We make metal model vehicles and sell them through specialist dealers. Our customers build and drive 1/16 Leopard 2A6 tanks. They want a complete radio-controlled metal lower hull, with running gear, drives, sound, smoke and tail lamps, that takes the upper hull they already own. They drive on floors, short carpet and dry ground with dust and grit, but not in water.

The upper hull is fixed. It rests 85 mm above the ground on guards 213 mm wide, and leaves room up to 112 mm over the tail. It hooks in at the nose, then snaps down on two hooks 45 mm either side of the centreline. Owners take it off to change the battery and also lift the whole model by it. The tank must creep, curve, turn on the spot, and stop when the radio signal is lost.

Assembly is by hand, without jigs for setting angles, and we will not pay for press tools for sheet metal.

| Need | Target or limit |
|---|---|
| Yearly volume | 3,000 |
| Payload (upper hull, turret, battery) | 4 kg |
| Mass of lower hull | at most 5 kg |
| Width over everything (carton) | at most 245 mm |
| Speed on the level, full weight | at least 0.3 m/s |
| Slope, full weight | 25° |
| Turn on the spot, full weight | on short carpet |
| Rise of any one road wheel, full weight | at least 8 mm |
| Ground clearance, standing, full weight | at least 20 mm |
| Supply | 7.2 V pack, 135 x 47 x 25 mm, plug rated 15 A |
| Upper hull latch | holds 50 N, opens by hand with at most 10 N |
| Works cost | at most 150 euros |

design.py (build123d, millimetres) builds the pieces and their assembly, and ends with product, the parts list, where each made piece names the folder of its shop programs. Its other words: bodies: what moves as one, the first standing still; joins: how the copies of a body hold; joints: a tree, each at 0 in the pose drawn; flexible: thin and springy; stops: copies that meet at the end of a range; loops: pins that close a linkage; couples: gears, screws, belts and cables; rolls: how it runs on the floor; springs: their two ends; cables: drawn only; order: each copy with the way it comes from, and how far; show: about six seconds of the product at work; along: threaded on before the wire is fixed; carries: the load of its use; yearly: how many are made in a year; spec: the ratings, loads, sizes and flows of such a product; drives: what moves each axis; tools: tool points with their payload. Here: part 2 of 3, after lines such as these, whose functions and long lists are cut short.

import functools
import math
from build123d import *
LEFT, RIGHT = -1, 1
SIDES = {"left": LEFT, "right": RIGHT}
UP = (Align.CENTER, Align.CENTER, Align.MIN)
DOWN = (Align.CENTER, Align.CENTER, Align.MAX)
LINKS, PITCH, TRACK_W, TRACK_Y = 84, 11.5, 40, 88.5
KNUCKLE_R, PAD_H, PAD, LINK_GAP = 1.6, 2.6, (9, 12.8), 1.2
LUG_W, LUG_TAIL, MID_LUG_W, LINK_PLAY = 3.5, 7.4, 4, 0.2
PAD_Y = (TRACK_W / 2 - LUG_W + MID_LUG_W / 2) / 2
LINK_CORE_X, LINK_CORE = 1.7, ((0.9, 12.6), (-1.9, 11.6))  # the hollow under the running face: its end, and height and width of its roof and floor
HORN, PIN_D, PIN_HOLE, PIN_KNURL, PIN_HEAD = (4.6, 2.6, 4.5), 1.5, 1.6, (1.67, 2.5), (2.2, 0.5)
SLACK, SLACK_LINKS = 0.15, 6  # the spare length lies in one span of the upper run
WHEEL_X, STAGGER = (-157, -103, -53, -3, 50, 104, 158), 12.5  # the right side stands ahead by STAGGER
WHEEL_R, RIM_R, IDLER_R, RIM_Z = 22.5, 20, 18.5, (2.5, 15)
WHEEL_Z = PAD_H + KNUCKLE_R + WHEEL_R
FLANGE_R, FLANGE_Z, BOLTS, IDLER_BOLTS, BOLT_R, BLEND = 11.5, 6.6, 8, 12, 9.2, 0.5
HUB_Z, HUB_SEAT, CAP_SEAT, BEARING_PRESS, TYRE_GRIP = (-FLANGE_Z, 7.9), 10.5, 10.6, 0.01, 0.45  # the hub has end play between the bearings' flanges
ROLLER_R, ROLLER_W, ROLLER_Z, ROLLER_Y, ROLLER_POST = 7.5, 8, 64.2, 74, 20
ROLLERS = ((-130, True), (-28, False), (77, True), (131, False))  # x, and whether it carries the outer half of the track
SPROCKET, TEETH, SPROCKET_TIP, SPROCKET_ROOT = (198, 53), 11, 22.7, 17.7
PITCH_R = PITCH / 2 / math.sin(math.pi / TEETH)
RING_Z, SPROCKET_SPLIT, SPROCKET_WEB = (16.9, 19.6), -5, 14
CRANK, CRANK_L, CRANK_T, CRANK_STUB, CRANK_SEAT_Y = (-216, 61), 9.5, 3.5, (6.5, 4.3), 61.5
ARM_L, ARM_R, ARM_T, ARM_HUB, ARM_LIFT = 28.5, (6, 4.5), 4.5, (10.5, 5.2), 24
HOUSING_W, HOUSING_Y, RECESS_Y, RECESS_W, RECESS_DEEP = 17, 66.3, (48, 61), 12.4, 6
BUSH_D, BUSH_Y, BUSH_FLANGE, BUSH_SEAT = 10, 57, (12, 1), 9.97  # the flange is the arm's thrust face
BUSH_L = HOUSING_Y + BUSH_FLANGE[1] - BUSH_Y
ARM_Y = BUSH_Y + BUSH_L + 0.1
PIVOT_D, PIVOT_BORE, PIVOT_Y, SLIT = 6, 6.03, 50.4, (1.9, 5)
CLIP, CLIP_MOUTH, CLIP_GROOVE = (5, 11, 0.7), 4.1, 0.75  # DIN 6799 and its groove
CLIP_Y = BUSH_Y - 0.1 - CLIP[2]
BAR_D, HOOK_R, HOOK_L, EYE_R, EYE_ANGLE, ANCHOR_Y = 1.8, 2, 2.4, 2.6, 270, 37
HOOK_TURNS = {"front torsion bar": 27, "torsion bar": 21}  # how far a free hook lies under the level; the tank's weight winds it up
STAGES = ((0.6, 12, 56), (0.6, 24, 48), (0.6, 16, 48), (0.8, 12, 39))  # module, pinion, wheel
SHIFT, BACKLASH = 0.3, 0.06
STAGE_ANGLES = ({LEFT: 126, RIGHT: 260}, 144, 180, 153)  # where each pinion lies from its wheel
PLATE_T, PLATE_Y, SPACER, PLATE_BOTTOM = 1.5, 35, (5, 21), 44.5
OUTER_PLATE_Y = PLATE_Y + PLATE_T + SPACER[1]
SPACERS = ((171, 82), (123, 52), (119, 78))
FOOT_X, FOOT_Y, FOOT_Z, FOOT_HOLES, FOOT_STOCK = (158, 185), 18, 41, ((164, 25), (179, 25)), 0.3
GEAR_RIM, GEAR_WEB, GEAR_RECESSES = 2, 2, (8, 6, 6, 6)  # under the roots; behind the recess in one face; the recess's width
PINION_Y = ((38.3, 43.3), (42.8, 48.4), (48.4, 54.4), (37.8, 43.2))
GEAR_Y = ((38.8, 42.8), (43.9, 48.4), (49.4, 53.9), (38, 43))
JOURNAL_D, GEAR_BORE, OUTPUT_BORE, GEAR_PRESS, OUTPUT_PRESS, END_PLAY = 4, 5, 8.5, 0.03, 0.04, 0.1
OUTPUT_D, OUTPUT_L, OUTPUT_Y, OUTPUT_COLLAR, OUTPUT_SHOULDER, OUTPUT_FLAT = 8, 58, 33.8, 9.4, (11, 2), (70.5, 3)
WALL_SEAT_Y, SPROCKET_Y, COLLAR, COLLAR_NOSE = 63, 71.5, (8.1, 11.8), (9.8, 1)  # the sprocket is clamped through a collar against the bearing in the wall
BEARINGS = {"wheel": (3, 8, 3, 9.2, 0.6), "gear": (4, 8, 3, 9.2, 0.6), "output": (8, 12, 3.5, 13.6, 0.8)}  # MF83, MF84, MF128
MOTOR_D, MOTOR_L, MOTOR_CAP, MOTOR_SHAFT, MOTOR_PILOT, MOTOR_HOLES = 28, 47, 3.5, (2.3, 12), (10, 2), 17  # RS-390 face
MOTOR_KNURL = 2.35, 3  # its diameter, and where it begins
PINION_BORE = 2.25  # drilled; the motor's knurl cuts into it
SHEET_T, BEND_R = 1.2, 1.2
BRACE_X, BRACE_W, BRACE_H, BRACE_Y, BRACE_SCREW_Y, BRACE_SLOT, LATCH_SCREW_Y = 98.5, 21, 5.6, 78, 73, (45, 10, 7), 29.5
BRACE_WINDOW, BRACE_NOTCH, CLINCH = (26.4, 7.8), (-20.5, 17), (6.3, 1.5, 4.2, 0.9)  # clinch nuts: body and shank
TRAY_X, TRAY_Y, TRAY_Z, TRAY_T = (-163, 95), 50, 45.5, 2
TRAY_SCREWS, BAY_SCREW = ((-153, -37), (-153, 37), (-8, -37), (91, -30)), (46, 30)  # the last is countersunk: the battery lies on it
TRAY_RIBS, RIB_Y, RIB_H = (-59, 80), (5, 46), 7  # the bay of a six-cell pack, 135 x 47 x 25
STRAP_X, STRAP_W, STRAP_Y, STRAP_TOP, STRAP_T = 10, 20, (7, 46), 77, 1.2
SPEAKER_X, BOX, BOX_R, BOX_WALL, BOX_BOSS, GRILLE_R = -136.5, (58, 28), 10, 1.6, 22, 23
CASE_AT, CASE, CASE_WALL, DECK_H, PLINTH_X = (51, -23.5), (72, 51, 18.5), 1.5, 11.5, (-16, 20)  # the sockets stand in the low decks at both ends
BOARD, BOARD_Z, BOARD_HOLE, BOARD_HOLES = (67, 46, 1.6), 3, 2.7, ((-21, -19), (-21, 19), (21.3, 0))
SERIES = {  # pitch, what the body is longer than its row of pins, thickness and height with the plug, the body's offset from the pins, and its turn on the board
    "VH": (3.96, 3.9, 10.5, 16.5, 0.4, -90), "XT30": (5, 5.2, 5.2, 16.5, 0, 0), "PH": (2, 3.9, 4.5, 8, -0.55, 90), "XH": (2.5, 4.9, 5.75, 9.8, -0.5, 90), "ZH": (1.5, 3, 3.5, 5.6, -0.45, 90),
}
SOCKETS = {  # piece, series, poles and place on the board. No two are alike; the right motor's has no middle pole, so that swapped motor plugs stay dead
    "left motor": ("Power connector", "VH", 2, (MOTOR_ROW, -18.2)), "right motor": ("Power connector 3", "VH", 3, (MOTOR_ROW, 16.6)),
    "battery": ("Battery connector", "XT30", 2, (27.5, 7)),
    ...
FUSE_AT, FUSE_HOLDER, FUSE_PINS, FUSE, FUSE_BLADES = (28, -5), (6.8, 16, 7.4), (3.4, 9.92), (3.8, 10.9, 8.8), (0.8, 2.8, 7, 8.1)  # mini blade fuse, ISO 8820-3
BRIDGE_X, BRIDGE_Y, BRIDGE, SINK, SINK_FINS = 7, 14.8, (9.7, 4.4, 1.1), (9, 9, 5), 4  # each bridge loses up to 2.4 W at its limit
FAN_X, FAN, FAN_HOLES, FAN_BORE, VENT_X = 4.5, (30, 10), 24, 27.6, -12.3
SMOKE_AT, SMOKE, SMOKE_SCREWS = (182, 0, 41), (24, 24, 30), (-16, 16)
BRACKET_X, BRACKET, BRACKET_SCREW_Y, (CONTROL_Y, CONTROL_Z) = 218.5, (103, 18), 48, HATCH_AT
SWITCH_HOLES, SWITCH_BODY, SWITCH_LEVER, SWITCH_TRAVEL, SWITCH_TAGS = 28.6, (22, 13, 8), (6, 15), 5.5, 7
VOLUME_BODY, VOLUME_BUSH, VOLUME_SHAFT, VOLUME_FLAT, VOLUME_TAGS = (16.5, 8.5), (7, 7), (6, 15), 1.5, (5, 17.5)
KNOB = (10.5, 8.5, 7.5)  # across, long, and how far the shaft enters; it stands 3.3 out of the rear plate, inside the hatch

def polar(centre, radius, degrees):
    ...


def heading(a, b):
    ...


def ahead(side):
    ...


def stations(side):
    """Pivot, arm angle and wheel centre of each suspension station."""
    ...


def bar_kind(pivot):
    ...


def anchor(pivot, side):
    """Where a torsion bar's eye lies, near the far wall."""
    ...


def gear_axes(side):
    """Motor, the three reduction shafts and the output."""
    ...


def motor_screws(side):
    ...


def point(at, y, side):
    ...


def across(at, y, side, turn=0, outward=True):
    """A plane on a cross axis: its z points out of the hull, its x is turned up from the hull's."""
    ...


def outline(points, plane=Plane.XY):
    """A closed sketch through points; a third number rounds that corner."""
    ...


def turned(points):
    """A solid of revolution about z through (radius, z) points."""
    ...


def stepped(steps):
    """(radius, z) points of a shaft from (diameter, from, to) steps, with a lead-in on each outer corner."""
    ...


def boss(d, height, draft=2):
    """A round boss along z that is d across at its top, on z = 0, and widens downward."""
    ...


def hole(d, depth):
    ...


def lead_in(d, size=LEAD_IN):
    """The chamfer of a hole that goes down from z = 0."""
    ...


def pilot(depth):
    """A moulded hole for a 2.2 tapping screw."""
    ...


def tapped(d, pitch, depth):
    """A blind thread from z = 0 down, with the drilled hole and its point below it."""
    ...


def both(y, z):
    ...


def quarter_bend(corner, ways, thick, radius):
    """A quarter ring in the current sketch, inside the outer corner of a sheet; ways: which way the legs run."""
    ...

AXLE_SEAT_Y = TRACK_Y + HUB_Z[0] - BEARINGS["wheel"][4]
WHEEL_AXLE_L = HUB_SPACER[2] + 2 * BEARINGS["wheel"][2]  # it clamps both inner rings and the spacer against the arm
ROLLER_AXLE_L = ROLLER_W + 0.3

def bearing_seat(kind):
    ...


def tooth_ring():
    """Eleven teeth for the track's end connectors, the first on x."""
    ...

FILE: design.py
def sprocket_half(hub, narrow, mouths):
    """Toothed ring, dish and hub. The seat for the flat of the output shaft widens from its narrowest place to its mouths."""
    web = SPROCKET_WEB
    with BuildPart() as half:
        extrude(tooth_ring(), RING_Z[1] - RING_Z[0])
        add(turned([(6.1, web - 1.3), (14.2, web - 1.3), (15.2, RING_Z[0] + 0.5), (14, RING_Z[1]), (13, web), *hub]))
        with BuildSketch(Plane.XY.offset(web - 2)):
            for k in range(4):
                SlotArc(Edge.make_circle(10.2, start_angle=90 * k + 33, end_angle=90 * k + 57), 3.6)
        extrude(amount=2.1, mode=Mode.SUBTRACT)
        with PolarLocations(16, TEETH):
            with Locations((0, 0, RING_Z[1] + 0.5)):
                boss(1.3, 0.7, 5)
        for mouth in mouths:
            with BuildSketch(Plane.XY.offset(narrow)):
                Circle(OUTPUT_D / 2 + 0.05)
                with Locations((OUTPUT_FLAT[1] + 0.05, 0)):
                    Rectangle(3, OUTPUT_D, align=(Align.MIN, Align.CENTER), mode=Mode.SUBTRACT)
            extrude(amount=mouth - narrow, taper=-0.6, mode=Mode.SUBTRACT)
    return half.part


SHAFT_END = OUTPUT_Y + OUTPUT_L - TRACK_Y
SPROCKET_SCREW_Z = SHAFT_END + 2.2


def make_outer_sprocket():
    web, seat = SPROCKET_WEB, SPROCKET_SCREW_Z
    hub = [(CAP_SEAT / 2, web), (CAP_SEAT / 2, web + 1.8), (4, web + 1.8), (3.65, seat), (1.7, seat), (1.7, SPROCKET_SPLIT), (5.7, SPROCKET_SPLIT)]
    return sprocket_half(hub, SHAFT_END + 0.3, [SPROCKET_SPLIT])


def make_inner_sprocket():
    end = TRACK_Y - SPROCKET_Y
    return sprocket_half([(6.1, SPROCKET_WEB), (5.9, end), (0, end), (0, -SPROCKET_SPLIT), (5.8, -SPROCKET_SPLIT)], SPROCKET_WEB - 3, [-SPROCKET_SPLIT, end])


def link_core(y):
    """The hollow in one half of a link, open to the rear."""
    (roof, top), (floor, bottom), end = *LINK_CORE, PITCH - KNUCKLE_R - LINK_GAP
    corners = [(y + top / 2, roof), (y - top / 2, roof), (y - bottom / 2, floor), (y + bottom / 2, floor)]
    with BuildPart() as core:
        extrude(outline([(*corner, 0.5) for corner in corners], Plane.YZ.offset(end)), end - LINK_CORE_X, dir=(-1, 0, 0), taper=1.5)
    return core.part


def make_track_link(cast=False):
    """It runs along x from its own pin to the next one; z points to the wheels."""
    r, end = KNUCKLE_R, PITCH - KNUCKLE_R - LINK_GAP
    inner, outer = MID_LUG_W / 2 + LINK_PLAY, TRACK_W / 2 - LUG_W - LINK_PLAY
    with BuildPart() as link:
        for y in (-PAD_Y, PAD_Y):
            with BuildSketch(Plane.XZ.offset(y)):
                Circle(r)
                Rectangle(end, 2 * r, align=(Align.MIN, Align.CENTER))
            extrude(amount=(outer - inner) / 2, both=True)
            with BuildSketch(Plane.XY.offset(-0.9)):
                with Locations((end - 0.1 - (PAD[0] + 0.6) / 2, y)):
                    RectangleRounded(PAD[0] + 0.6, PAD[1] + 0.6, 1)
            extrude(amount=0.9 - PAD_H, taper=10)
        for y, wide in ((0, MID_LUG_W), *both((TRACK_W - LUG_W) / 2, LUG_W)):
            with BuildSketch(Plane.XZ.offset(y)):
                with Locations(((LUG_TAIL + PITCH) / 2, 0)):
                    SlotCenterToCenter(PITCH - LUG_TAIL, 2 * r)
            extrude(amount=wide / 2, both=True)
        with Locations((LUG_TAIL, 0, 0)):
            Box(2.2, TRACK_W - LUG_W, 2.2)
        with Locations((5.2, 0, 0)):
            Box(5.4, 2 * inner + 1, 2 * r)
        with BuildSketch(Plane.XY.offset(r)):
            with Locations((5.2, 0)):
                Rectangle(*HORN[:2])
        extrude(amount=HORN[2], taper=9)
        for side in SIDES.values():
            add(link_core(side * PAD_Y), mode=Mode.SUBTRACT)
            with Locations(across((LUG_TAIL, 0), TRACK_W / 2 + 0.4, side)):  # the end of the second pin, which the full-size link has
                boss(1.7, 0.4, 10)
        if not cast:
            with Locations((0, 0, 0), (PITCH, 0, 0)):
                Cylinder(PIN_HOLE / 2, TRACK_W, rotation=(90, 0, 0), mode=Mode.SUBTRACT)
    return link.part


def pin_profile():
    end = TRACK_W / 2
    return stepped([(PIN_D, 0.3 - end, end - PIN_KNURL[1]), (PIN_KNURL[0], end - PIN_KNURL[1], end), (PIN_HEAD[0], end, end + PIN_HEAD[1])])


def make_track_pin():
    return turned(pin_profile())


# ---------------------------------------------------------------- gearboxes


def tip_d(module, teeth, shift):
    return module * (teeth + 2 + 2 * shift)


def involute_gear(module, teeth, shift, plane):
    """20 degree involute teeth, the first on x."""
    pressure, pitch = math.radians(20), module * teeth / 2
    base, root, tip = pitch * math.cos(pressure), pitch - module * (1.25 - shift), tip_d(module, teeth, shift) / 2
    thick = module * (math.pi / 2 + 2 * shift * math.tan(pressure)) - BACKLASH

    def half(r):
        angle = math.acos(min(base / r, 1))
        return math.degrees(thick / 2 / pitch + math.tan(pressure) - pressure - math.tan(angle) + angle)

    radii = [root, (max(root, base) + tip) / 2 - 0.1 * module, tip]
    with BuildSketch(plane) as gear:
        with BuildLine():
            for k in range(teeth):
                up, down = [[polar((0, 0), r, 360 * k / teeth + way * half(r)) for r in radii] for way in (-1, 1)]
                ThreePointArc(*up)
                Line(up[-1], down[-1])
                ThreePointArc(*down[::-1])
                Line(down[0], polar((0, 0), root, 360 * (k + 1) / teeth - half(root)))
        make_face()
    return gear.sketch


def bearing_faces(kind):
    """Where the shaft's two shoulders lie, and its two ends."""
    _, _, wide, _, flange = BEARINGS[kind]
    a, b = PLATE_Y + PLATE_T + flange, OUTER_PLATE_Y - flange
    return a - wide, a + END_PLAY, b - END_PLAY, b + wide


def shaft_steps(k):
    """Reduction shaft k (1 to 3) before its pinion is cut: z is the distance from the hull's middle."""
    start, a, b, end = bearing_faces("gear")
    (p0, p1), (g0, g1) = PINION_Y[k], GEAR_Y[k - 1]
    plain, seat, pinion = GEAR_BORE - 0.2, (GEAR_BORE + GEAR_PRESS, g0, g1), (tip_d(*STAGES[k][:2], SHIFT), p0, p1)
    body = [(plain, a, g0), seat, pinion, (plain, p1, b)] if k < 3 else [(plain, a, p0), pinion, (6.5, p1, g0), seat, (plain, g1, b)]
    return [(JOURNAL_D, start, a), *body, (JOURNAL_D, b, end)]


def pinion_shaft(k):
    z0, z1 = PINION_Y[k]
    with BuildPart() as shaft:
        add(turned(stepped(shaft_steps(k))))
        with BuildSketch(Plane.XY.offset(z0)):
            Circle(12)
            add(involute_gear(*STAGES[k][:2], SHIFT, Plane.XY), mode=Mode.SUBTRACT)
        extrude(amount=z1 - z0, mode=Mode.SUBTRACT)
    return shaft.part


def make_first_shaft():
    return pinion_shaft(1)


def make_second_shaft():
    return pinion_shaft(2)


def make_third_shaft():
    return pinion_shaft(3)


WALL_BEARING_Y = WALL_SEAT_Y - BEARINGS["output"][4]
COLLAR_Y = WALL_BEARING_Y + BEARINGS["output"][2]
COLLAR_STEPS = [(COLLAR_NOSE[0], 0, COLLAR_NOSE[1]), (COLLAR[1], COLLAR_NOSE[1], SPROCKET_Y - COLLAR_Y)]


def output_steps():
    """It runs in two bearings, one in the inner plate and one in the tub's wall, and passes the outer plate freely."""
    a, g1, (shoulder, long) = bearing_faces("output")[1], GEAR_Y[3][1], OUTPUT_SHOULDER
    return [(OUTPUT_D, OUTPUT_Y, a), (OUTPUT_BORE + OUTPUT_PRESS, a, g1), (shoulder, g1, g1 + long), (OUTPUT_COLLAR, g1 + long, WALL_BEARING_Y), (OUTPUT_D, WALL_BEARING_Y, OUTPUT_Y + OUTPUT_L)]


def make_sprocket_collar():
    with BuildPart() as collar:  # its nose bears on the inner ring alone
        add(turned(stepped(COLLAR_STEPS)))
        Cylinder(COLLAR[0] / 2, COLLAR_STEPS[-1][2], align=UP, mode=Mode.SUBTRACT)
    return collar.part


def make_output_shaft():
    with BuildPart() as shaft:
        add(turned(stepped(output_steps())))
        with Locations((OUTPUT_FLAT[1], 0, OUTPUT_FLAT[0])):
            Box(3, OUTPUT_D, OUTPUT_L, align=(Align.MIN, Align.CENTER, Align.MIN), mode=Mode.SUBTRACT)
        with Locations((0, 0, OUTPUT_Y + OUTPUT_L)):
            tapped(3, 0.5, 7)
    return shaft.part


def gear_blank(k):
    """Module, teeth, shift, width, bore and recess of the wheel of stage k, or with None of the motor pinion."""
    if k is None:
        return *STAGES[0][:2], SHIFT, PINION_Y[0][1] - PINION_Y[0][0], PINION_BORE, 0
    return STAGES[k][0], STAGES[k][2], -SHIFT, GEAR_Y[k][1] - GEAR_Y[k][0], OUTPUT_BORE if k == 3 else GEAR_BORE, GEAR_RECESSES[k]


def recess_r(module, teeth, shift, recess_w):
    """The middle of the recess in a gear's face."""
    return tip_d(module, teeth, shift) / 2 - 2.25 * module - GEAR_RIM - recess_w / 2


def spur_gear(module, teeth, shift, wide, bore, recess_w):
    with BuildPart() as gear:
        extrude(involute_gear(module, teeth, shift, Plane.XY), wide, dir=(0, 0, 1))
        Cylinder(bore / 2, wide, align=UP, mode=Mode.SUBTRACT)
        with Locations(Plane.XY.offset(wide), -Plane.XY):
            lead_in(bore)
        if recess_w:
            middle = 2 * recess_r(module, teeth, shift, recess_w)
            add(make_ring(middle - recess_w, middle + recess_w, wide - GEAR_WEB), mode=Mode.SUBTRACT)
    return gear.part


def make_motor_pinion():
    return spur_gear(*gear_blank(None))


def make_first_gear():
    return spur_gear(*gear_blank(0))


def make_middle_gear():
    return spur_gear(*gear_blank(1))


def make_output_gear():
    return spur_gear(*gear_blank(3))


def plate_outline(side=None):
    """Corners (x, z, radius) of a gearbox plate; side: the inner one of that gearbox."""
    front = [(114, 86, 5), (113, 47, 4), (117, PLATE_BOTTOM, 2)]
    if side == LEFT:
        top = [(152, 89, 6), (146, 106, 11), (118, 106, 14)]
        front[0] = (114, 80, 10)
    else:
        top = [(154, 91, 12), (136, 91, 12), (129, 84, 5)]
    return [(207, PLATE_BOTTOM, 5), (207, 62, 12), (192, 78, 25), (174, 87.5, 7), (162, 84, 5), *top, *front]


def plate_holes(side=None):
    """Bearing seats, and plain holes: (centre, diameter)."""
    axes = gear_axes(side or LEFT)
    seats, plain = [(axis, bearing_seat("gear")) for axis in axes[1:4]], [(at, 3.2) for at in SPACERS]
    if side is None:
        return seats, plain + [(SPROCKET, OUTPUT_COLLAR + 1.6)]
    return seats + [(SPROCKET, bearing_seat("output"))], plain + [(axes[0], MOTOR_PILOT[0] + 0.1), *[(at, 2.8) for at in motor_screws(side)]]


def plate_sketch(side=None, stock=0):
    """stock: what is left in the bearing seats for the reamer."""
    seats, plain = plate_holes(side)
    with BuildSketch() as sketch:
        add(outline(plate_outline(side)))
        for centre, d in [(at, d - stock) for at, d in seats] + plain:
            with Locations(centre):
                Circle(d / 2, mode=Mode.SUBTRACT)
    return sketch.sketch


OUTER_LEAD_IN = 0.2  # on both faces, for the plate serves either side


def make_outer_plate():
    with BuildPart() as plate:
        extrude(plate_sketch(), PLATE_T, dir=(0, 0, 1))
        for centre, d in plate_holes()[0]:
            with Locations((*centre, PLATE_T), Plane((*centre, 0), z_dir=(0, 0, -1))):
                lead_in(d, OUTER_LEAD_IN)
    return plate.part


def inner_plate(side):
    knee = 2 * PLATE_T
    with BuildPart() as plate:  # the foot points to the hull's middle
        extrude(Plane.XZ.offset(-side * PLATE_Y) * plate_sketch(side), PLATE_T, dir=(0, side, 0))
        with BuildSketch(Plane.YZ.offset(FOOT_X[0])):
            add(quarter_bend((side * (PLATE_Y + PLATE_T), FOOT_Z), (-side, 1), PLATE_T, PLATE_T))
            with Locations((side * (PLATE_Y + PLATE_T / 2), FOOT_Z + knee + 0.5)):
                Rectangle(PLATE_T, 1)
            with Locations((side * (PLATE_Y - PLATE_T + FOOT_Y) / 2, FOOT_Z + PLATE_T / 2)):
                Rectangle(PLATE_Y - PLATE_T - FOOT_Y, PLATE_T)
        extrude(amount=FOOT_X[1] - FOOT_X[0])
        with Locations(*[(x, side * y, FOOT_Z + PLATE_T) for x, y in FOOT_HOLES]):
            hole(3.4, PLATE_T)
        for centre, d in plate_holes(side)[0]:
            with Locations(across(centre, PLATE_Y + PLATE_T, side)):
                lead_in(d)
    return plate.part


def make_left_inner_plate():
    return inner_plate(LEFT)


def make_right_inner_plate():
    return inner_plate(RIGHT)


def make_gearbox_spacer():
    with BuildPart() as spacer:
        add(turned(stepped([(SPACER[0], 0, SPACER[1])])))
        with Locations(Plane.XY.offset(SPACER[1]), -Plane.XY):
            tapped(3, 0.5, 5.5)
    return spacer.part


# ---------------------------------------------------------------- tray, speaker and controller

TRAY_HOLE, SPARE_HOLES = (-40, -4), ((-88, -13), (-67, -13))
TOWER_H = BOX[1] - BOX_WALL - 7.5


def make_tray():
    with BuildPart() as tray:
        with BuildSketch():
            with Locations((sum(TRAY_X) / 2, 0)):
                RectangleRounded(TRAY_X[1] - TRAY_X[0], 2 * TRAY_Y, 2)
        extrude(amount=TRAY_T)
        with BuildSketch(Plane.XY.offset(TRAY_T)):
            with Locations(*[(x, sum(RIB_Y) / 2) for x in TRAY_RIBS]):
                Rectangle(1.5, RIB_Y[1] - RIB_Y[0])
        extrude(amount=RIB_H, taper=1)
        with Locations(*[(CASE_AT[0] + x, CASE_AT[1] + y, TRAY_T + BOARD_Z) for x, y in BOARD_HOLES]):
            boss(5, BOARD_Z)
            hole(2.5, TRAY_T + BOARD_Z)
        with BuildSketch():
            with Locations(*TRAY_SCREWS, BAY_SCREW):
                Circle(1.7)
            with Locations((SPEAKER_X, 0)):  # to the speaker's screws
                with GridLocations(2 * BOX_BOSS, 2 * BOX_BOSS, 2, 2):
                    Circle(2.5)
            with Locations(TRAY_HOLE):
                Circle(3.5)
            with Locations(*SPARE_HOLES):
                Circle(1.2)
            with Locations(*[(STRAP_X, y) for y in STRAP_Y]):
                SlotOverall(STRAP_W + 3, STRAP_T + 1)
        extrude(amount=TRAY_T, mode=Mode.SUBTRACT)
        with Locations(*[(x, y, TRAY_T) for x, y in SPARE_HOLES]):
            Cone(1.2, 2.6, 1.2, align=DOWN, mode=Mode.SUBTRACT)
        with Locations((*BAY_SCREW, TRAY_T)):
            Cone(1.7, 3.36, 1.66, align=DOWN, mode=Mode.SUBTRACT)
    return tray.part


def shell_body(size, radius, bottom, top, inset=0, edge=0, centre=0):
    """A drafted box with round corners, less a skin; edge rounds its top."""
    with BuildPart() as body:
        with BuildSketch(Plane.XY.offset(bottom)):
            with Locations((centre, 0)):
                RectangleRounded(size[0] - 2 * inset, size[1] - 2 * inset, radius - inset)
        extrude(amount=top - inset - bottom, taper=1)
        if edge > inset:
            fillet(body.edges().group_by(Axis.Z)[-1], edge - inset)
    return body.part


def speaker_body(inset=0):
    return shell_body((BOX[0], BOX[0]), BOX_R, BOX_WALL - bool(inset), BOX[1], inset, 2.2)


def speaker_notch():
    with BuildPart() as notch:
        with Locations((BOX[0] / 2, -14, 0)):
            Box(6, 4, BOX_WALL + 3, align=UP)
    return notch.part


def make_speaker_box():
    ceiling = BOX[1] - BOX_WALL
    with BuildPart() as box:
        add(speaker_body())
        add(speaker_body(BOX_WALL), mode=Mode.SUBTRACT)
        add(turned([(22.5, ceiling), (22.5, ceiling - 1), (25.15, ceiling - 1), (25.2, ceiling - 2.8), (26.2, ceiling - 2.8), (26.25, ceiling)]))  # seat of the 50 mm speaker
        with BuildSketch(Plane.XY.offset(ceiling - 1)):
            for k in range(5):
                Circle(GRILLE_R - 0.6 - 4.5 * k)
                Circle(GRILLE_R - 3.2 - 4.5 * k, mode=Mode.SUBTRACT)
            Rectangle(BOX[0], 1.8, mode=Mode.SUBTRACT)
            Rectangle(1.8, BOX[0], mode=Mode.SUBTRACT)
        extrude(amount=BOX_WALL + 1, mode=Mode.SUBTRACT)
        with Locations(Plane((0, 0, TOWER_H), z_dir=(0, 0, -1))):
            with GridLocations(2 * BOX_BOSS, 2 * BOX_BOSS, 2, 2):
                boss(4.2, ceiling - TOWER_H, 1)
                pilot(ceiling - TOWER_H - 0.4)
        add(speaker_notch(), mode=Mode.SUBTRACT)
    return box.part


def make_speaker_base():
    with BuildPart() as base:
        with BuildSketch():
            RectangleRounded(BOX[0], BOX[0], BOX_R)
        extrude(amount=BOX_WALL)
        with Locations((0, 0, TOWER_H)):
            with GridLocations(2 * BOX_BOSS, 2 * BOX_BOSS, 2, 2):
                boss(6.9, TOWER_H - 1, 1)
                hole(2.5, 2)
        with GridLocations(2 * BOX_BOSS, 2 * BOX_BOSS, 2, 2):
            Cone(2.7, 2.35, TOWER_H - BOX_WALL, align=UP, mode=Mode.SUBTRACT)
    return base.part


def case_body(inset=0):
    with BuildPart() as body:
        add(shell_body(CASE[:2], 3, -bool(inset), DECK_H, inset))
        add(shell_body((PLINTH_X[1] - PLINTH_X[0], CASE[1] - 2), 2, DECK_H - 3, CASE[2], inset, centre=sum(PLINTH_X) / 2))
    return body.part


def socket_size(name):
    """Length, thickness and height of a socket with its plug."""
    _, series, poles, _ = SOCKETS[name]
    pitch, longer, thick, high, _, _ = SERIES[series]
    return pitch * (poles - 1) + longer, thick, high


def socket_place(name):
    """The middle of its row of pins, which runs along x."""
    return Location(SOCKETS[name][3], SERIES[SOCKETS[name][1]][5])


def socket_middle(name):
    return socket_place(name) * Pos(0, SERIES[SOCKETS[name][1]][4])


def case_windows():
    """Through the top: the fan, the outlet for the air, and the sockets and the fuse with room all round."""
    with BuildSketch() as windows:
        with Locations((FAN_X, 0)):
            Circle(FAN_BORE / 2 - 0.8)
        with Locations((VENT_X, 0)):
            with GridLocations(0, 4, 1, 7):
                SlotOverall(3.6, 2)
        for name in SOCKETS:
            with Locations(socket_middle(name)):
                Rectangle(socket_size(name)[0] + 1.8, socket_size(name)[1] + 1.6)
        with Locations(FUSE_AT):
            Rectangle(FUSE_HOLDER[0] + 1.6, FUSE_HOLDER[1] + 5)
    return windows.sketch


def make_controller_case():
    board_top = BOARD_Z + BOARD[2]
    with BuildPart() as case:
        add(case_body())
        add(case_body(CASE_WALL), mode=Mode.SUBTRACT)
        with Locations(*[Plane((x, y, board_top), z_dir=(0, 0, -1)) for x, y in BOARD_HOLES]):
            boss(4.2, DECK_H - board_top - 1, 1)
            pilot(DECK_H - board_top - 1)
        with Locations(Plane((FAN_X, 0, CASE[2] - 6.5), z_dir=(0, 0, -1))):
            with GridLocations(FAN_HOLES, FAN_HOLES, 2, 2):
                boss(4.4, 5.5, 1)
                pilot(6.5)
        extrude(case_windows(), CASE[2], dir=(0, 0, 1), mode=Mode.SUBTRACT)
    return case.part


def make_controller_board():
    with BuildPart() as board:
        with BuildSketch():
            Rectangle(*BOARD[:2])
            with Locations(*BOARD_HOLES):
                Circle(BOARD_HOLE / 2, mode=Mode.SUBTRACT)
            for name, d in (("left motor", 1.7), ("right motor", 1.7), ("battery", 1.8)):
                with Locations(socket_place(name)):
                    with GridLocations(SERIES[SOCKETS[name][1]][0] * (SOCKETS[name][2] - 1), 0, 2, 1):  # the outermost poles
                        Circle(d / 2, mode=Mode.SUBTRACT)
            with Locations(FUSE_AT):
                with GridLocations(*FUSE_PINS, 2, 2):
                    Circle(0.9, mode=Mode.SUBTRACT)
        extrude(amount=BOARD[2])
    return board.part


def make_switch_bracket():
    with BuildPart() as bracket:
        with BuildSketch():
            RectangleRounded(*BRACKET, 2)
            with Locations(*both(BRACKET_SCREW_Y, 0), *[(CONTROL_Y + side * SWITCH_HOLES / 2, 0) for side in SIDES.values()]):
                Circle(1.45, mode=Mode.SUBTRACT)
            with Locations((CONTROL_Y, 0)):
                Rectangle(SWITCH_LEVER[0] + SWITCH_TRAVEL + 1.5, SWITCH_LEVER[0] + 1.5, mode=Mode.SUBTRACT)
            with Locations((-CONTROL_Y, 0)):
                Circle(VOLUME_BUSH[0] / 2 + 0.15, mode=Mode.SUBTRACT)
        extrude(amount=SHEET_T)
    return bracket.part


# ---------------------------------------------------------------- bought parts

HEADS = {
    ("ISO4762", 3): (5.5, 3, 2.5), ("ISO4762", 2.5): (4.5, 2.5, 2), ("ISO7380", 4): (7.6, 2.2, 2.5), ("ISO7380", 3): (5.7, 1.65, 2), ("ISO7380", 2.5): (4.7, 1.4, 1.5),
    ("ISO7045", 3): (5.6, 2.4, 0), ("ISO7045", 2.5): (5, 2.1, 0), ("ISO7045", 2): (4, 1.6, 0), ("TAPPING", 2.2): (4.2, 1.8, 0),
}

def make_screw(name):
    standard, size = name.split()
    d, long = map(float, size.lstrip("M").split("x"))
    wide, high, key = HEADS[standard, d]
    tip = [(0.2, -long), (d / 2, 0.8 * d - long)] if standard == "TAPPING" else [(0.38 * d, -long), (d / 2, 0.12 * d - long)]
    crown = [(wide / 2, 0.9 * high), (0.46 * wide, high)] if standard == "ISO4762" else [(wide / 2, 0.4 * high), (0.43 * wide, 0.75 * high), (0.28 * wide, high)]
    with BuildPart() as screw:
        add(turned([(0, -long), *tip, (d / 2, 0), (wide / 2, 0), *crown, (0, high)]))
        with BuildSketch(Plane.XY.offset(high)):
            if key:
                RegularPolygon(key / 2, 6, major_radius=False)
            else:
                Rectangle(0.5 * wide, 0.12 * wide)
                Rectangle(0.12 * wide, 0.5 * wide)
        extrude(amount=-0.55 * high, mode=Mode.SUBTRACT)
    return screw.part


def make_countersunk_screw():
    with BuildPart() as screw:  # ISO 10642 M3 x 8
        add(turned([(0, -8), (1.2, -8), (1.5, -7.7), (1.5, -1.86), (3.36, 0), (0, 0)]))
        with BuildSketch():
            RegularPolygon(1, 6, major_radius=False)
        extrude(amount=-1.1, mode=Mode.SUBTRACT)
    return screw.part


def make_clinch_nut():
    body, high, shank, deep = CLINCH
    return turned([(1.25, -deep), (shank / 2, -deep), (shank / 2, 0), (body / 2, 0), (body / 2, high), (1.25, high)])


def make_ring(bore, outside, high):
    return turned([(bore / 2, 0), (outside / 2, 0), (outside / 2, high), (bore / 2, high)])


def make_inner_ring(kind):
    bore, _, wide, _, _ = BEARINGS[kind]
    return make_ring(bore, bore + 1.4, wide)


def make_outer_ring(kind):
    """The flange lies on z = 0."""
    bore, outside, wide, flange_d, flange = BEARINGS[kind]
    shield = [(outside / 2 - 0.6, wide), (outside / 2 - 0.6, wide - 0.3), (bore / 2 + 0.75, wide - 0.3), (bore / 2 + 0.75, 0.3), (outside / 2 - 0.6, 0.3), (outside / 2 - 0.6, 0)]
    return turned([(flange_d / 2, 0), (flange_d / 2, flange), (outside / 2, flange), (outside / 2, wide), *shield])


def make_hexagon(across_flats, high, bore, depth):
    with BuildPart() as part:
        with BuildSketch():
            RegularPolygon(across_flats / 2, 6, major_radius=False)
        extrude(amount=high)
        with Locations((0, 0, high)):
            hole(bore, depth)
    return part.part


def make_clip():
    groove, outside, thick = CLIP
    with BuildPart() as clip:  # open toward x
        add(make_ring(groove, outside, thick))
        Box(outside, CLIP_MOUTH, thick, align=(Align.MIN, Align.CENTER, Align.MIN), mode=Mode.SUBTRACT)
    return clip.part


def make_motor():
    """Its face lies on z = 0 and the can at -z."""
    with BuildPart() as motor:
        Cylinder(MOTOR_D / 2, MOTOR_L - MOTOR_CAP, align=DOWN)
        fillet(motor.faces().sort_by(Axis.Z)[-1].edges(), 0.9)
        Cylinder(MOTOR_PILOT[0] / 2, MOTOR_PILOT[1], align=UP)
        with Locations((0, 0, MOTOR_PILOT[1])):
            hole(MOTOR_SHAFT[0] + 0.04, 8)
        with GridLocations(MOTOR_HOLES, 0, 2, 1):
            hole(2.5, 3.5)
        with Locations((0, 0, 13 - MOTOR_L)):
            with PolarLocations(MOTOR_D / 2, 2):
                Box(2.4, 3, 10, mode=Mode.SUBTRACT)  # cooling slots
    return motor.part


MOTOR_TABS = (9.5, 4)


def make_motor_cap():
    with BuildPart() as cap:
        with Locations((0, 0, MOTOR_CAP - MOTOR_L)):
            Cylinder(MOTOR_D / 2, MOTOR_CAP, align=DOWN)
        with Locations((0, 0, -MOTOR_L)):
            Cylinder(4, 2, align=DOWN)
            with GridLocations(2 * MOTOR_TABS[0], 0, 2, 1):
                Box(0.5, 2.8, MOTOR_TABS[1], align=DOWN)
            with PolarLocations(9, 4, start_angle=45):
                Box(2.5, 6, 2, align=UP, mode=Mode.SUBTRACT)
    return cap.part


def make_motor_capacitor():
    with BuildPart() as capacitor:
        with Locations((0, 0, -MOTOR_L - 2)):
            Cylinder(3.5, 2, align=DOWN)
        fillet(capacitor.edges().filter_by(GeomType.CIRCLE), 0.8)
    return capacitor.part


def make_motor_shaft():
    return turned(stepped([(MOTOR_SHAFT[0], -5.9, MOTOR_KNURL[1]), (*MOTOR_KNURL, MOTOR_SHAFT[1])]))


def make_speaker():
    """50 x 16, its rim's front on z = 0."""
    return turned([(0, -4.5), (5, -5.2), (9, -7.2), (17.7, -1), (19.5, -0.4), (21.2, -1), (22, -1), (22, 0), (25, 0), (25, -1.5), (21.7, -1.5), (19.9, -8.5), (12.5, -8.5), (12.5, -16), (0, -16)])


def make_fan_frame():
    with BuildPart() as frame:
        with BuildSketch():
            Circle(FAN[0] / 2)
            with PolarLocations(FAN_HOLES / math.sqrt(2) - 2, 4, start_angle=45):
                SlotCenterToCenter(4, 5.6)
            Circle(FAN_BORE / 2, mode=Mode.SUBTRACT)
            with GridLocations(FAN_HOLES, FAN_HOLES, 2, 2):
                Circle(1.3, mode=Mode.SUBTRACT)
        extrude(amount=FAN[1])
        with BuildSketch():
            Circle(8)
            with PolarLocations(10.5, 3, start_angle=-90):
                Rectangle(7.5, 2)
        extrude(amount=1.5)
        Cylinder(1.5, 6, align=UP)
    return frame.part


def make_fan_rotor():
    with BuildPart() as rotor:
        add(turned([(0, 6.05), (1.53, 6.05), (1.53, 1.8), (8, 1.8), (8, 9.2), (7.4, 9.8), (0, 9.8)]))
        with Locations((0, 0, 5.8)):
            with PolarLocations(10, 7):
                Box(5.6, 7.5, 0.6, rotation=(48, 0, 0))
    return rotor.part


def make_smoke_unit():
    with BuildPart() as unit:
        with BuildSketch():
            RectangleRounded(*SMOKE[:2], 3)
        extrude(amount=SMOKE[2])
        with BuildSketch():
            SlotCenterToCenter(SMOKE_SCREWS[1] - SMOKE_SCREWS[0], 8)
            with Locations(*[(x, 0) for x in SMOKE_SCREWS]):
                Circle(1.7, mode=Mode.SUBTRACT)
        extrude(amount=2)
        with Locations((7, -6, SMOKE[2]), (7, 6, SMOKE[2])):
            Cylinder(1.8, 4, align=UP)
            Cylinder(1, 4, align=UP, mode=Mode.SUBTRACT)
    return unit.part


def make_smoke_board():
    with BuildPart() as board:
        with Locations((-5, 0, SMOKE[2])):
            Box(12, 18, 1.2, align=UP)
    return board.part


def make_switch():
    """Its flange lies on z = 0 and the body at -z; the lever slides along x."""
    with BuildPart() as switch:
        Box(SWITCH_HOLES + 6.4, SWITCH_BODY[1], 1.2, align=DOWN)
        Box(*SWITCH_BODY, align=DOWN)
        Box(10 + SWITCH_TRAVEL + 0.1, 8.1, 3, align=DOWN, mode=Mode.SUBTRACT)
        with GridLocations(SWITCH_HOLES, 0, 2, 1):
            Cylinder(2.1, 3, align=DOWN)
            hole(2.5, 3)
        with Locations((0, 0, -SWITCH_BODY[2])):
            with GridLocations(SWITCH_TAGS, 0, 2, 1):
                Box(0.8, 3, 4, align=DOWN)
    return switch.part


def make_switch_lever():
    with BuildPart() as lever_:
        with Locations((-SWITCH_TRAVEL / 2, 0, -0.05)):
            Box(10, 8, 2.9, align=DOWN)
            Box(SWITCH_LEVER[0], *SWITCH_LEVER, align=UP)
    return lever_.part


def make_volume_control():
    with BuildPart() as control:
        Cylinder(VOLUME_BODY[0] / 2, VOLUME_BODY[1], align=DOWN)
        Cylinder(VOLUME_BUSH[0] / 2, VOLUME_BUSH[1], align=UP)
        Cylinder(VOLUME_SHAFT[0] / 2 + 0.02, VOLUME_BUSH[1], align=UP, mode=Mode.SUBTRACT)
        with Locations((0, -9, -2)):
            Box(15, 8, 1.2)
        with Locations((0, 3 - VOLUME_TAGS[1], -2)):
            with GridLocations(VOLUME_TAGS[0], 0, 3, 1):
                Box(2, 6, 0.4)
    return control.part


def make_volume_shaft():
    with BuildPart() as shaft:
        add(turned(stepped([(VOLUME_SHAFT[0], 0.05, VOLUME_SHAFT[1])])))
        with Locations((0, VOLUME_SHAFT[0] / 2, VOLUME_SHAFT[1])):
            Box(VOLUME_SHAFT[0], 2 * VOLUME_FLAT, KNOB[2], align=DOWN, mode=Mode.SUBTRACT)
    return shaft.part


def make_knob():
    across_, long, deep = KNOB
    with BuildPart() as knob:  # the shaft's end lies on z = 0
        with BuildSketch(Plane.XY.offset(-deep)):
            Circle(across_ / 2)
            with PolarLocations(across_ / 2 + 0.2, 14):
                Circle(0.7, mode=Mode.SUBTRACT)
        extrude(amount=long)
        with BuildSketch():
            Circle(VOLUME_SHAFT[0] / 2)
            with Locations((0, VOLUME_SHAFT[0] / 2)):
                Rectangle(VOLUME_SHAFT[0], 2 * VOLUME_FLAT, mode=Mode.SUBTRACT)
        extrude(amount=-deep, mode=Mode.SUBTRACT)
    return knob.part


def make_lamp():
    with BuildPart() as lamp:
        add(turned([(0, 0), (1.9, 0), (1.9, 1), (1.5, 1), (1.5, 3.7), (1.2, 4.6), (0.6, 5.1), (0, 5.2)]))
        with GridLocations(2.5, 0, 2, 1):
            Box(0.5, 0.5, 4, align=DOWN)
    return lamp.part


def make_connector(name):
    """A socket with its keyed plug in it, standing on z = 0; the poles lie along x."""
    (wide, thick, high), offset = socket_size(name), SERIES[SOCKETS[name][1]][4]
    with BuildPart() as connector:
        with Locations((0, offset)):
            Box(wide, thick, 0.72 * high, align=UP)
            Box(wide - 0.9, thick - 1, high, align=UP)
            with Locations((0, thick / 2 - 0.5)):
                Box(1.6, 1, 0.9 * high, align=UP)
    return connector.part


def make_fuse():
    """Its body stands on z = 0, with the blades below."""
    with BuildPart() as fuse:
        Box(*FUSE, align=UP)
        with GridLocations(0, FUSE_BLADES[3], 1, 2):
            Box(*FUSE_BLADES[:3], align=DOWN)
    return fuse.part


def make_fuse_holder():
    with BuildPart() as holder:
        Box(*FUSE_HOLDER, align=UP)
        with Locations((0, 0, FUSE_HOLDER[2])):
            with GridLocations(0, FUSE_BLADES[3], 1, 2):  # its spring clips stand a little closer than the blades are thick
                Box(FUSE_BLADES[0] - 0.05, FUSE_BLADES[1] + 0.2, FUSE_BLADES[2] + 0.1, align=DOWN, mode=Mode.SUBTRACT)
    return holder.part


def make_bridge():
    with BuildPart() as bridge:
        Box(*BRIDGE, align=UP)
        Box(BRIDGE[0] - 1, BRIDGE[1] + 2, 0.2, align=UP)  # its two rows of leads
    return bridge.part


def make_heat_sink():
    with BuildPart() as sink:
        Box(*SINK[:2], 1.2, align=UP)
        with GridLocations(0, (SINK[1] - 0.9) / (SINK_FINS - 1), 1, SINK_FINS):
            Box(SINK[0], 0.9, SINK[2], align=UP)
    return sink.part


def make_battery_plug():
    with BuildPart() as plug:  # Tamiya type, lying along y
        Box(13.5, 18, 8.5, align=UP)
        with Locations((0, 13, 0.6)):
            Box(11.5, 9, 7, align=UP)
        with Locations((0, 3, 8.5)):
            Box(3.5, 9, 1.5, align=UP)
    return plug.part


def make_strap():
    wide, under = STRAP_Y[1] - STRAP_Y[0] + STRAP_T, TRAY_Z - STRAP_T
    with BuildPart() as strap:
        with BuildSketch(Plane.YZ):
            for inset, mode in ((0, Mode.ADD), (STRAP_T, Mode.SUBTRACT)):
                with Locations((sum(STRAP_Y) / 2, under + inset)):
                    Rectangle(wide - 2 * inset, 14 - inset, align=(Align.CENTER, Align.MIN), mode=mode)
                with Locations((sum(STRAP_Y) / 2, under + 14)):
                    with BuildSketch(mode=Mode.PRIVATE) as arch:
                        Ellipse(wide / 2 - inset, STRAP_TOP - under - 14 - inset)
                        Rectangle(wide, 40, align=(Align.CENTER, Align.MIN), mode=Mode.INTERSECT)
                    add(arch.sketch, mode=mode)
        extrude(amount=STRAP_W / 2, both=True)
    return strap.part


def make_buckle():
    with BuildPart() as buckle:
        with BuildSketch(Plane.XZ):
            RectangleRounded(STRAP_W + 5, 10, 3)
            Rectangle(STRAP_W + 0.4, 4.5, mode=Mode.SUBTRACT)
        extrude(amount=2)
    return buckle.part


# ---------------------------------------------------------------- the path of a track

IDLER_PIN_R = math.hypot(IDLER_R + KNUCKLE_R, PITCH / 2) + 0.1
SLACK_AT = 39  # the first pin of the slack span, counted from the front of the ground run


def solve(function, low, high):
    """Where a rising function is zero."""
    for _ in range(40):
        middle = (low + high) / 2
        low, high = (middle, high) if function(middle) < 0 else (low, middle)
    return low


@functools.cache
def pin_line(side, crank_angle):
    """Straights and arcs that the pins follow: (length, centre, radius, heading at the start, whether it is an arc)."""
    first, last = WHEEL_X[0] - ahead(side) - 1.5, WHEEL_X[-1] - ahead(side) + 1.5
    wheel = WHEEL_R + KNUCKLE_R
    rounds = [((first, WHEEL_Z), wheel), ((last, WHEEL_Z), wheel), (SPROCKET, PITCH_R), (polar(CRANK, CRANK_L, crank_angle), IDLER_PIN_R)]
    pairs = list(zip(rounds, rounds[1:] + rounds[:1]))
    ways = [heading(a, b) + math.degrees(math.asin((r - q) / math.dist(a, b))) for (a, r), (b, q) in pairs]
    line = []
    for ((a, r), (b, q)), way, then in zip(pairs, ways, ways[1:] + ways[:1]):
        line += [(math.sqrt(math.dist(a, b) ** 2 - (r - q) ** 2), a, r, way, False), (q * math.radians((then - way) % 360), b, q, way, True)]
    return line


def on_line(line, s):
    s %= sum(part[0] for part in line)
    for length, centre, r, way, arc in line:
        if s <= length + 1e-9:
            return polar(centre, r, way - 90 + math.degrees(s / r)) if arc else polar(polar(centre, r, way - 90), s, way)
        s -= length


def walk(line, s, count, way):
    pins = [on_line(line, s)]
    for _ in range(count):
        s += way * PITCH
        for _ in range(4):
            s += way * (PITCH - math.dist(pins[-1], on_line(line, s)))
        pins.append(on_line(line, s))
    return pins


def runs(side, crank_angle, travel):
    line = pin_line(side, crank_angle)
    return walk(line, PITCH + travel, SLACK_AT, 1), walk(line, PITCH + travel, LINKS - SLACK_AT - SLACK_LINKS, -1)


@functools.cache
def crank_setting(side):
    """The angle at which the tensioner leaves the track its slack."""
    return solve(lambda angle: SLACK_LINKS * PITCH - SLACK - math.dist(*[run[-1] for run in runs(side, angle, 0)]), -130, -20)


def track_pins(side, travel=0):
    """All pins, after the ground run has moved so far to the rear."""
    rear, front = runs(side, crank_setting(side), travel)
    gap, way = math.dist(rear[-1], front[-1]), heading(rear[-1], front[-1])
    bend = solve(lambda a: gap - PITCH * math.sin(math.radians(SLACK_LINKS * a / 2)) / math.sin(math.radians(a / 2)), 0.01, 20)
    for k in range(SLACK_LINKS - 1):
        rear.append(polar(rear[-1], PITCH, way + bend * (k - (SLACK_LINKS - 1) / 2)))
    return rear + front[:0:-1]


def link_headings(pins):
    return [heading(a, b) for a, b in zip(pins, pins[1:] + pins[:1])]


def pin_bends(pins):
    ways = link_headings(pins)
    return [(b - a + 180) % 360 - 180 for a, b in zip(ways[-1:] + ways, ways)]


def sprocket_angle(pins):
    """Where the first tooth points: each tooth stands between a pin and the next end connector."""
    k = min(range(LINKS), key=lambda i: -pins[i][0])
    tail = polar(pins[k], LUG_TAIL, heading(pins[k], pins[k + 1]))
    return (heading(SPROCKET, pins[k]) + heading(SPROCKET, tail)) / 2 - k * 360 / TEETH


# ---------------------------------------------------------------- where every copy stands, what holds it, and in which order

# Axles, posts, bearing seats, flap pins and the screws of pivots, rollers, cranks, sprockets, latch, motors and gearboxes get thread locker, which no join names
SCREWS = {
    "Anchor screw": ("ISO4762 M3x6", "blackened steel"), "Roller screw": ("ISO7045 M2.5x5", "zinc steel"), "Crank screw": ("ISO7380 M4x8", "blackened steel"),
    "Sprocket screw": ("ISO4762 M3x8", "blackened steel"), "Tab screw": ("ISO4762 M3x6", "blackened steel"), "Brace screw": ("ISO4762 M2.5x6", "blackened steel"),
    "Tail screw": ("ISO7380 M2.5x6", "blackened steel"), "Switch screw": ("ISO7045 M2.5x4", "zinc steel"), "Rod screw": ("ISO7045 M3x8", "zinc steel"),
    "Gearbox screw": ("ISO7045 M3x6", "zinc steel"), "Tray screw": ("ISO7045 M3x8", "blackened steel"), "Motor screw": ("ISO7045 M2.5x4", "zinc steel"),
    "Strip screw": ("ISO7045 M2.5x5", "zinc steel"), "Post screw": ("ISO7045 M2.5x6", "zinc steel"), "Small screw": ("ISO7045 M2x4", "zinc steel"),
    "Speaker screw": ("TAPPING 2.2x6.5", "zinc steel"), "Case screw": ("TAPPING 2.2x11", "zinc steel"), "Fan screw": ("TAPPING 2.2x16", "blackened steel"),
}
places, bodies = {}, {"hull": []}
joins, joints, couples, stops, springs, loops, drives = [], [], [], [], [], [], []
AXIS = [0, -1, 0]  # turning about it drives the tank forward
ABOVE, BELOW, BEHIND, FRONT = [0, 0, 1], [0, 0, -1], [1, 0, 0], [-1, 0, 0]


def put(piece, place, body="hull"):
    places.setdefault(piece, []).append(Location(place))
    name = f"{piece}-{len(places[piece])}"
    bodies.setdefault(body, []).append(name)
    return name


def hinge(name, on, at, **more):
    joints.append({"name": name, "type": "hinge", "on": on, "moves": name, "at": at, "axis": AXIS, **more})


def step(copies, way, travel=30):
    return {"put": copies if isinstance(copies, list) else [copies], "from": list(way), "travel": travel}


def group(name, steps):
    return {"group": name, "steps": [{"put": steps[0] if isinstance(steps[0], list) else [steps[0]]}, *steps[1:]]}


def bearing(kind, plane, seat, seat_body, shaft_body):
    rings = [put(f"{kind.capitalize()} bearing outer ring", plane, seat_body), put(f"{kind.capitalize()} bearing inner ring", plane, shaft_body)]
    joins.append([rings[0], seat, "press"])
    return rings


def wheel(name, kind, centre, side, carrier):
    """A dual wheel on its bearings and axle: the steps that build it and put it on."""
    out, back, wide = [0, side, 0], [0, -side, 0], BEARINGS["wheel"][2]
    hinge(name, carrier, point(centre, TRACK_Y, side))
    halves = across(centre, TRACK_Y, side), across(centre, TRACK_Y, side, outward=False)
    outer, inner = put(f"Outer {kind} disc", halves[0], name), put(f"Inner {kind} disc", halves[1], name)
    steps = [outer, step(inner, back, 15), step(bearing("wheel", across(centre, AXLE_SEAT_Y, side), outer, name, carrier), back, 12)]
    threaded = [put("Wheel axle", across(centre, AXLE_SEAT_Y, side), carrier), step(bearing("wheel", across(centre, AXLE_SEAT_Y + WHEEL_AXLE_L, side, outward=False), outer, name, carrier), back, 25)]
    threaded += [step(put("Bearing spacer", across(centre, AXLE_SEAT_Y + wide, side), carrier), back, 25)]
    steps += [step(f"@{name} axle", out, 35)]  # the axle centres the spacer while the second bearing is pressed home
    if kind == "wheel":
        for disc, half, way in zip((outer, inner), halves, (out, back)):
            tyre = put("Tyre", half, name)
            joins.append([tyre, disc, "press"])  # stretched over the rim
            steps.append(step(tyre, way, 15))
    cap = put("Hub cap", across(centre, TRACK_Y + FLANGE_Z, side), name)
    joins.extend([[outer, inner, "press"], [cap, outer, "glue"]])
    return [group(f"{name} axle", threaded), group(name, steps), step("@" + name, out), step(cap, out, 12)]


def suspension(word, side):
    """Bushes, bars, pivots and arms of one side, and then its road wheels."""
    out, bench, rows, wheels = [0, side, 0], [], [], []
    for k, (pivot, angle, centre) in enumerate(stations(side), 1):
        name, eye, kind = f"{word} arm {k}", anchor(pivot, side), bar_kind(pivot)
        bush, bar = put("Pivot bush", across(pivot, BUSH_Y, side)), put(f"{word.capitalize()} {kind}", eye)
        shaft, clip = put("Pivot shaft", across(pivot, PIVOT_Y, side, angle), name), put("Pivot clip", across(pivot, CLIP_Y, side, -90), name)
        arm, screw = put("Swing arm", across(pivot, ARM_Y, side, angle), name), put("Pivot screw", across(pivot, ARM_Y + ARM_HUB[1], side), name)
        washer, fixing = [put(piece, Pos(eye) * Pos(Z=BAR_D / 2 + up)) for piece, up in (("Washer", 0), ("Anchor screw", 0.5))]
        retainer = put("Bar retainer", across(pivot, CLIP_Y - 0.1, side, outward=False), name)  # captive between the clip and the end of the pocket
        bench.append(group(f"{word} bar {k}", [bar, step(retainer, out, 15)]))
        rows.append((bush, f"@{word} bar {k}", washer, fixing, shaft, clip, arm, screw))
        joins.extend([[bush, "Tub-1", "press"], [clip, shaft, "snap"]])
        hinge(name, "hull", point(pivot, BUSH_Y + BUSH_L / 2, side), range=[0, ARM_LIFT])  # off the ground it also sinks until its bar is free, and takes the track with it
        stops.append({"joint": name, "at": ARM_LIFT, "between": [arm, "Tub-1"]})
        springs.append({"copy": bar, "from": ["hull", eye], "to": [name, point(polar(pivot, HOOK_R, -HOOK_TURNS[kind]), PIVOT_Y + 1, side)]})
        wheels += wheel(f"{word} wheel {k}", "wheel", centre, side, name)
    ways = ((out, 25), (ABOVE, 70), (ABOVE, 60), (ABOVE, 60), (out, 30), (ABOVE, 70), (out, 30), (out, 30))
    return bench + [step(list(copies), *way) for copies, way in zip(zip(*rows), ways)], wheels


def idler_and_rollers(word, side):
    # With its screw loosened the crank lifts out of its teeth and swings forward, and lengthens the track's way by up to 25. It stands here as clamped, without a joint
    out, angle = [0, side, 0], crank_setting(side)
    steps = [step(put("Idler crank", across(CRANK, HOUSING_Y, side, angle)), out)]
    steps += [step(put("Crank washer", across(CRANK, CRANK_SEAT_Y, side, outward=False)), [0, -side, 0], 15), step(put("Crank screw", across(CRANK, CRANK_SEAT_Y - 0.8, side, outward=False)), [0, -side, 0], 15)]
    for k, (x, outer) in enumerate(ROLLERS, 1):
        name, centre, y = f"{word} roller {k}", (x - ahead(side), ROLLER_Z), ROLLER_Y + ROLLER_POST * outer
        hinge(name, "hull", point(centre, y + ROLLER_W / 2, side))
        roller = put("Return roller", across(centre, y + 0.15, side), name)
        if outer:
            copies = [put("Roller post", across(centre, ROLLER_Y, side)), roller, put("Roller screw", across(centre, y + ROLLER_AXLE_L, side))]
        else:
            copies = [roller, put("Roller axle", across(centre, y, side))]
        steps += [step(copy, out, 45) for copy in copies]
    return steps + wheel(f"{word} idler", "idler", polar(CRANK, CRANK_L, angle), side, "hull")


MOTOR_RPM, MOTOR_TORQUE, STALL_AMPS, LIMIT_AMPS, EFFICIENCY = 18000, (0.010, 0.075), 20, 6, 0.7
RATIO = math.prod(wheel_teeth / pinion for _, pinion, wheel_teeth in STAGES)


def gearbox(word, side):
    """The steps that build a gearbox on the bench, those that fit it, and those of its sprocket."""
    out, back, axes = [0, side, 0], [0, -side, 0], gear_axes(side)
    names = [f"{word} {shaft}" for shaft in ("motor", "first shaft", "second shaft", "third shaft", "sprocket")]
    angles = [angle[side] if isinstance(angle, dict) else angle for angle in STAGE_ANGLES]
    tooth = sprocket_angle(track_pins(side))
    inner = put(f"{word.capitalize()} inner plate", (0, 0, 0))
    outer = put("Outer plate", Plane.XZ.offset(-side * (OUTER_PLATE_Y + PLATE_T / 2) - PLATE_T / 2))
    for name, axis in zip(names, axes):
        hinge(name, "hull", point(axis, PLATE_Y, side))
    face = across(axes[0], PLATE_Y, side, angles[0] + 90)
    motor = [put("Motor", face), put("Motor end cap", face), put("Motor shaft", face, names[0]), put("Motor capacitor", face)]
    pinions = [put("Motor pinion", across(axes[0], PINION_Y[0][0], side, angles[0] + 180), names[0])]
    pinions += [put(piece, across(axes[k], 0, side, angles[k] + 180), names[k]) for k, piece in enumerate(("First shaft", "Second shaft", "Third shaft"), 1)]
    shafts = pinions[1:] + [put("Output shaft", across(SPROCKET, 0, side, tooth), names[4])]
    gears = [put(piece, across(axes[k + 1], GEAR_Y[k][0], side, angles[k] + 180 / STAGES[k][2]), names[k + 1]) for k, piece in enumerate(("First gear", "Middle gear", "Middle gear", "Output gear"))]
    joins.extend([gear, shaft, "press"] for gear, shaft in zip(pinions[:1] + gears, [motor[2], *shafts]))
    couples.extend({"follows": names[k], "drive": names[k + 1], "ratio": -STAGES[k][2] / STAGES[k][1], "between": [pinions[k], gears[k]]} for k in (3, 2, 1, 0))
    peak = MOTOR_TORQUE[1] * LIMIT_AMPS / STALL_AMPS  # the bridge chops the current at its limit
    drives.append({"joint": names[4], "by": [motor[0], motor[2]], "rated": round(MOTOR_TORQUE[0] * RATIO * EFFICIENCY, 2), "peak": round(peak * RATIO * EFFICIENCY, 1), "speed": round(6 * MOTOR_RPM / RATIO), "brake": False})
    near, far = [], []
    for name, axis, kind in zip(names[1:], axes[1:], ("gear", "gear", "gear", "output")):
        flange = BEARINGS[kind][4]
        near += bearing(kind, across(axis, PLATE_Y + PLATE_T + flange, side, outward=False), inner, "hull", name)
        if kind == "gear":
            far += bearing(kind, across(axis, OUTER_PLATE_Y - flange, side), outer, "hull", name)
    bench = [group(f"{word} outer plate", [outer, *[step(far[k:k + 2], back, 8) for k in range(0, 6, 2)]])]
    bench += [group(name, [shaft, step(gear, out if k == 2 else back, 20)]) for k, (name, shaft, gear) in enumerate(zip(names[1:], shafts, gears))]
    steps = [inner, *[step(near[k:k + 2], out, 8) for k in range(0, 8, 2)], step(motor, back, 15)]
    steps += [step([put("Motor screw", across(at, PLATE_Y + PLATE_T, side)) for at in motor_screws(side)], out, 12), step(pinions[0], out, 12)]
    steps += [step([put("Gearbox spacer", across(at, PLATE_Y + PLATE_T, side)) for at in SPACERS], out), step([put("Gearbox screw", across(at, PLATE_Y, side, outward=False)) for at in SPACERS], back, 12)]
    bench.append(group(f"{word} middle pair", ["@" + names[2], step("@" + names[3], BEHIND, 20)]))
    steps += [step("@" + name, out, 35) for name in (names[1], names[4], f"{word} middle pair")]
    steps += [step(f"@{word} outer plate", out, 45), step([put("Gearbox screw", across(at, OUTER_PLATE_Y + PLATE_T, side)) for at in SPACERS], out, 12)]
    fit = {"put": [f"@{word} gearbox"], "path": [[0, -side * (OUTPUT_Y + OUTPUT_L - WALL_BEARING_Y + 0.4), 0], [0, 0, 90]]}
    if side == LEFT:  # swung in about its shaft, over the low motor
        fit["turn"] = {"at": point(SPROCKET, 0, side), "axis": [0, 1, 0], "angle": 55}
    feet = step([put("Gearbox screw", (x, side * y, FOOT_Z + PLATE_T)) for x, y in FOOT_HOLES], ABOVE, 70)
    hub = [put("Sprocket collar", across(SPROCKET, COLLAR_Y, side), names[4]), put("Inner sprocket", across(SPROCKET, TRACK_Y, side, tooth, False), names[4])]
    stack = (("Outer sprocket", 0), ("Washer", SPROCKET_SCREW_Z), ("Sprocket screw", SPROCKET_SCREW_Z + 0.5), ("Sprocket cap", SPROCKET_WEB))
    hub += [put(piece, across(SPROCKET, TRACK_Y + z, side, tooth), names[4]) for piece, z in stack]
    joins.append([hub[5], hub[2], "glue"])
    wall = step(bearing("output", across(SPROCKET, WALL_BEARING_Y, side), "Tub-1", "hull", names[4]), back, 10)  # it takes the track's pull and lines the gearbox up
    return [*bench, group(f"{word} gearbox", steps), wall, fit, feet], [step(copy, out, 45) for copy in hub]


CLOSING_PIN = SLACK_AT + SLACK_LINKS // 2


def track(word, side):
    """The links hang on each other both ways from one in the ground run, and meet in the slack span."""
    pins, steps, pressed = track_pins(side), [], []
    names, bends = [f"{word} link {k + 1}" for k in range(LINKS)], pin_bends(pins)
    for k, way in enumerate(link_headings(pins)):
        x, z = polar((0, 0), 1, way)
        link = put("Track link", Plane(point(pins[k], TRACK_Y, side), (x, 0, z), (-z, 0, x)), names[k])
        pressed.append(put("Track pin", across(pins[(k + 1) % LINKS], TRACK_Y, side), names[k]))
        joins.append([pressed[-1], link, "press"])
        behind = pins[k][0] - BRACE_X if pins[k][1] > ROLLER_Z else math.inf
        lift = 3.5 if abs(behind) < 30 else 5  # less under the brace; under its nut the link is drawn out lengthwise
        first = [[3.6 * x, 0, 3.6 * z], [z, 0, -x]] if -5 < behind < PITCH + 5 else [[lift * z, 0, -lift * x]]
        steps.append({"put": [link], "path": [*first, [0, side * 45, 0]]})
    joints.append({"name": f"{word} track", "type": "slide", "on": "hull", "moves": names[0], "at": point(pins[0], TRACK_Y, side), "axis": BEHIND, "range": [0, 22 * PITCH], "limp": True})
    for k in [*range(1, CLOSING_PIN), *range(LINKS - 1, CLOSING_PIN - 1, -1)]:
        on, pin, way = (k - 1, k, AXIS) if k < CLOSING_PIN else ((k + 1) % LINKS, (k + 1) % LINKS, [0, 1, 0])
        hinge(names[k], names[on], point(pins[pin], TRACK_Y, side), axis=way, range=[-12 - bends[pin], 40 - bends[pin]], limp=True)
    loops.append({"between": names[CLOSING_PIN - 1:CLOSING_PIN + 1], "at": point(pins[CLOSING_PIN], TRACK_Y, side), "axis": AXIS})
    return steps + [step(pressed, [0, side, 0], 45)]
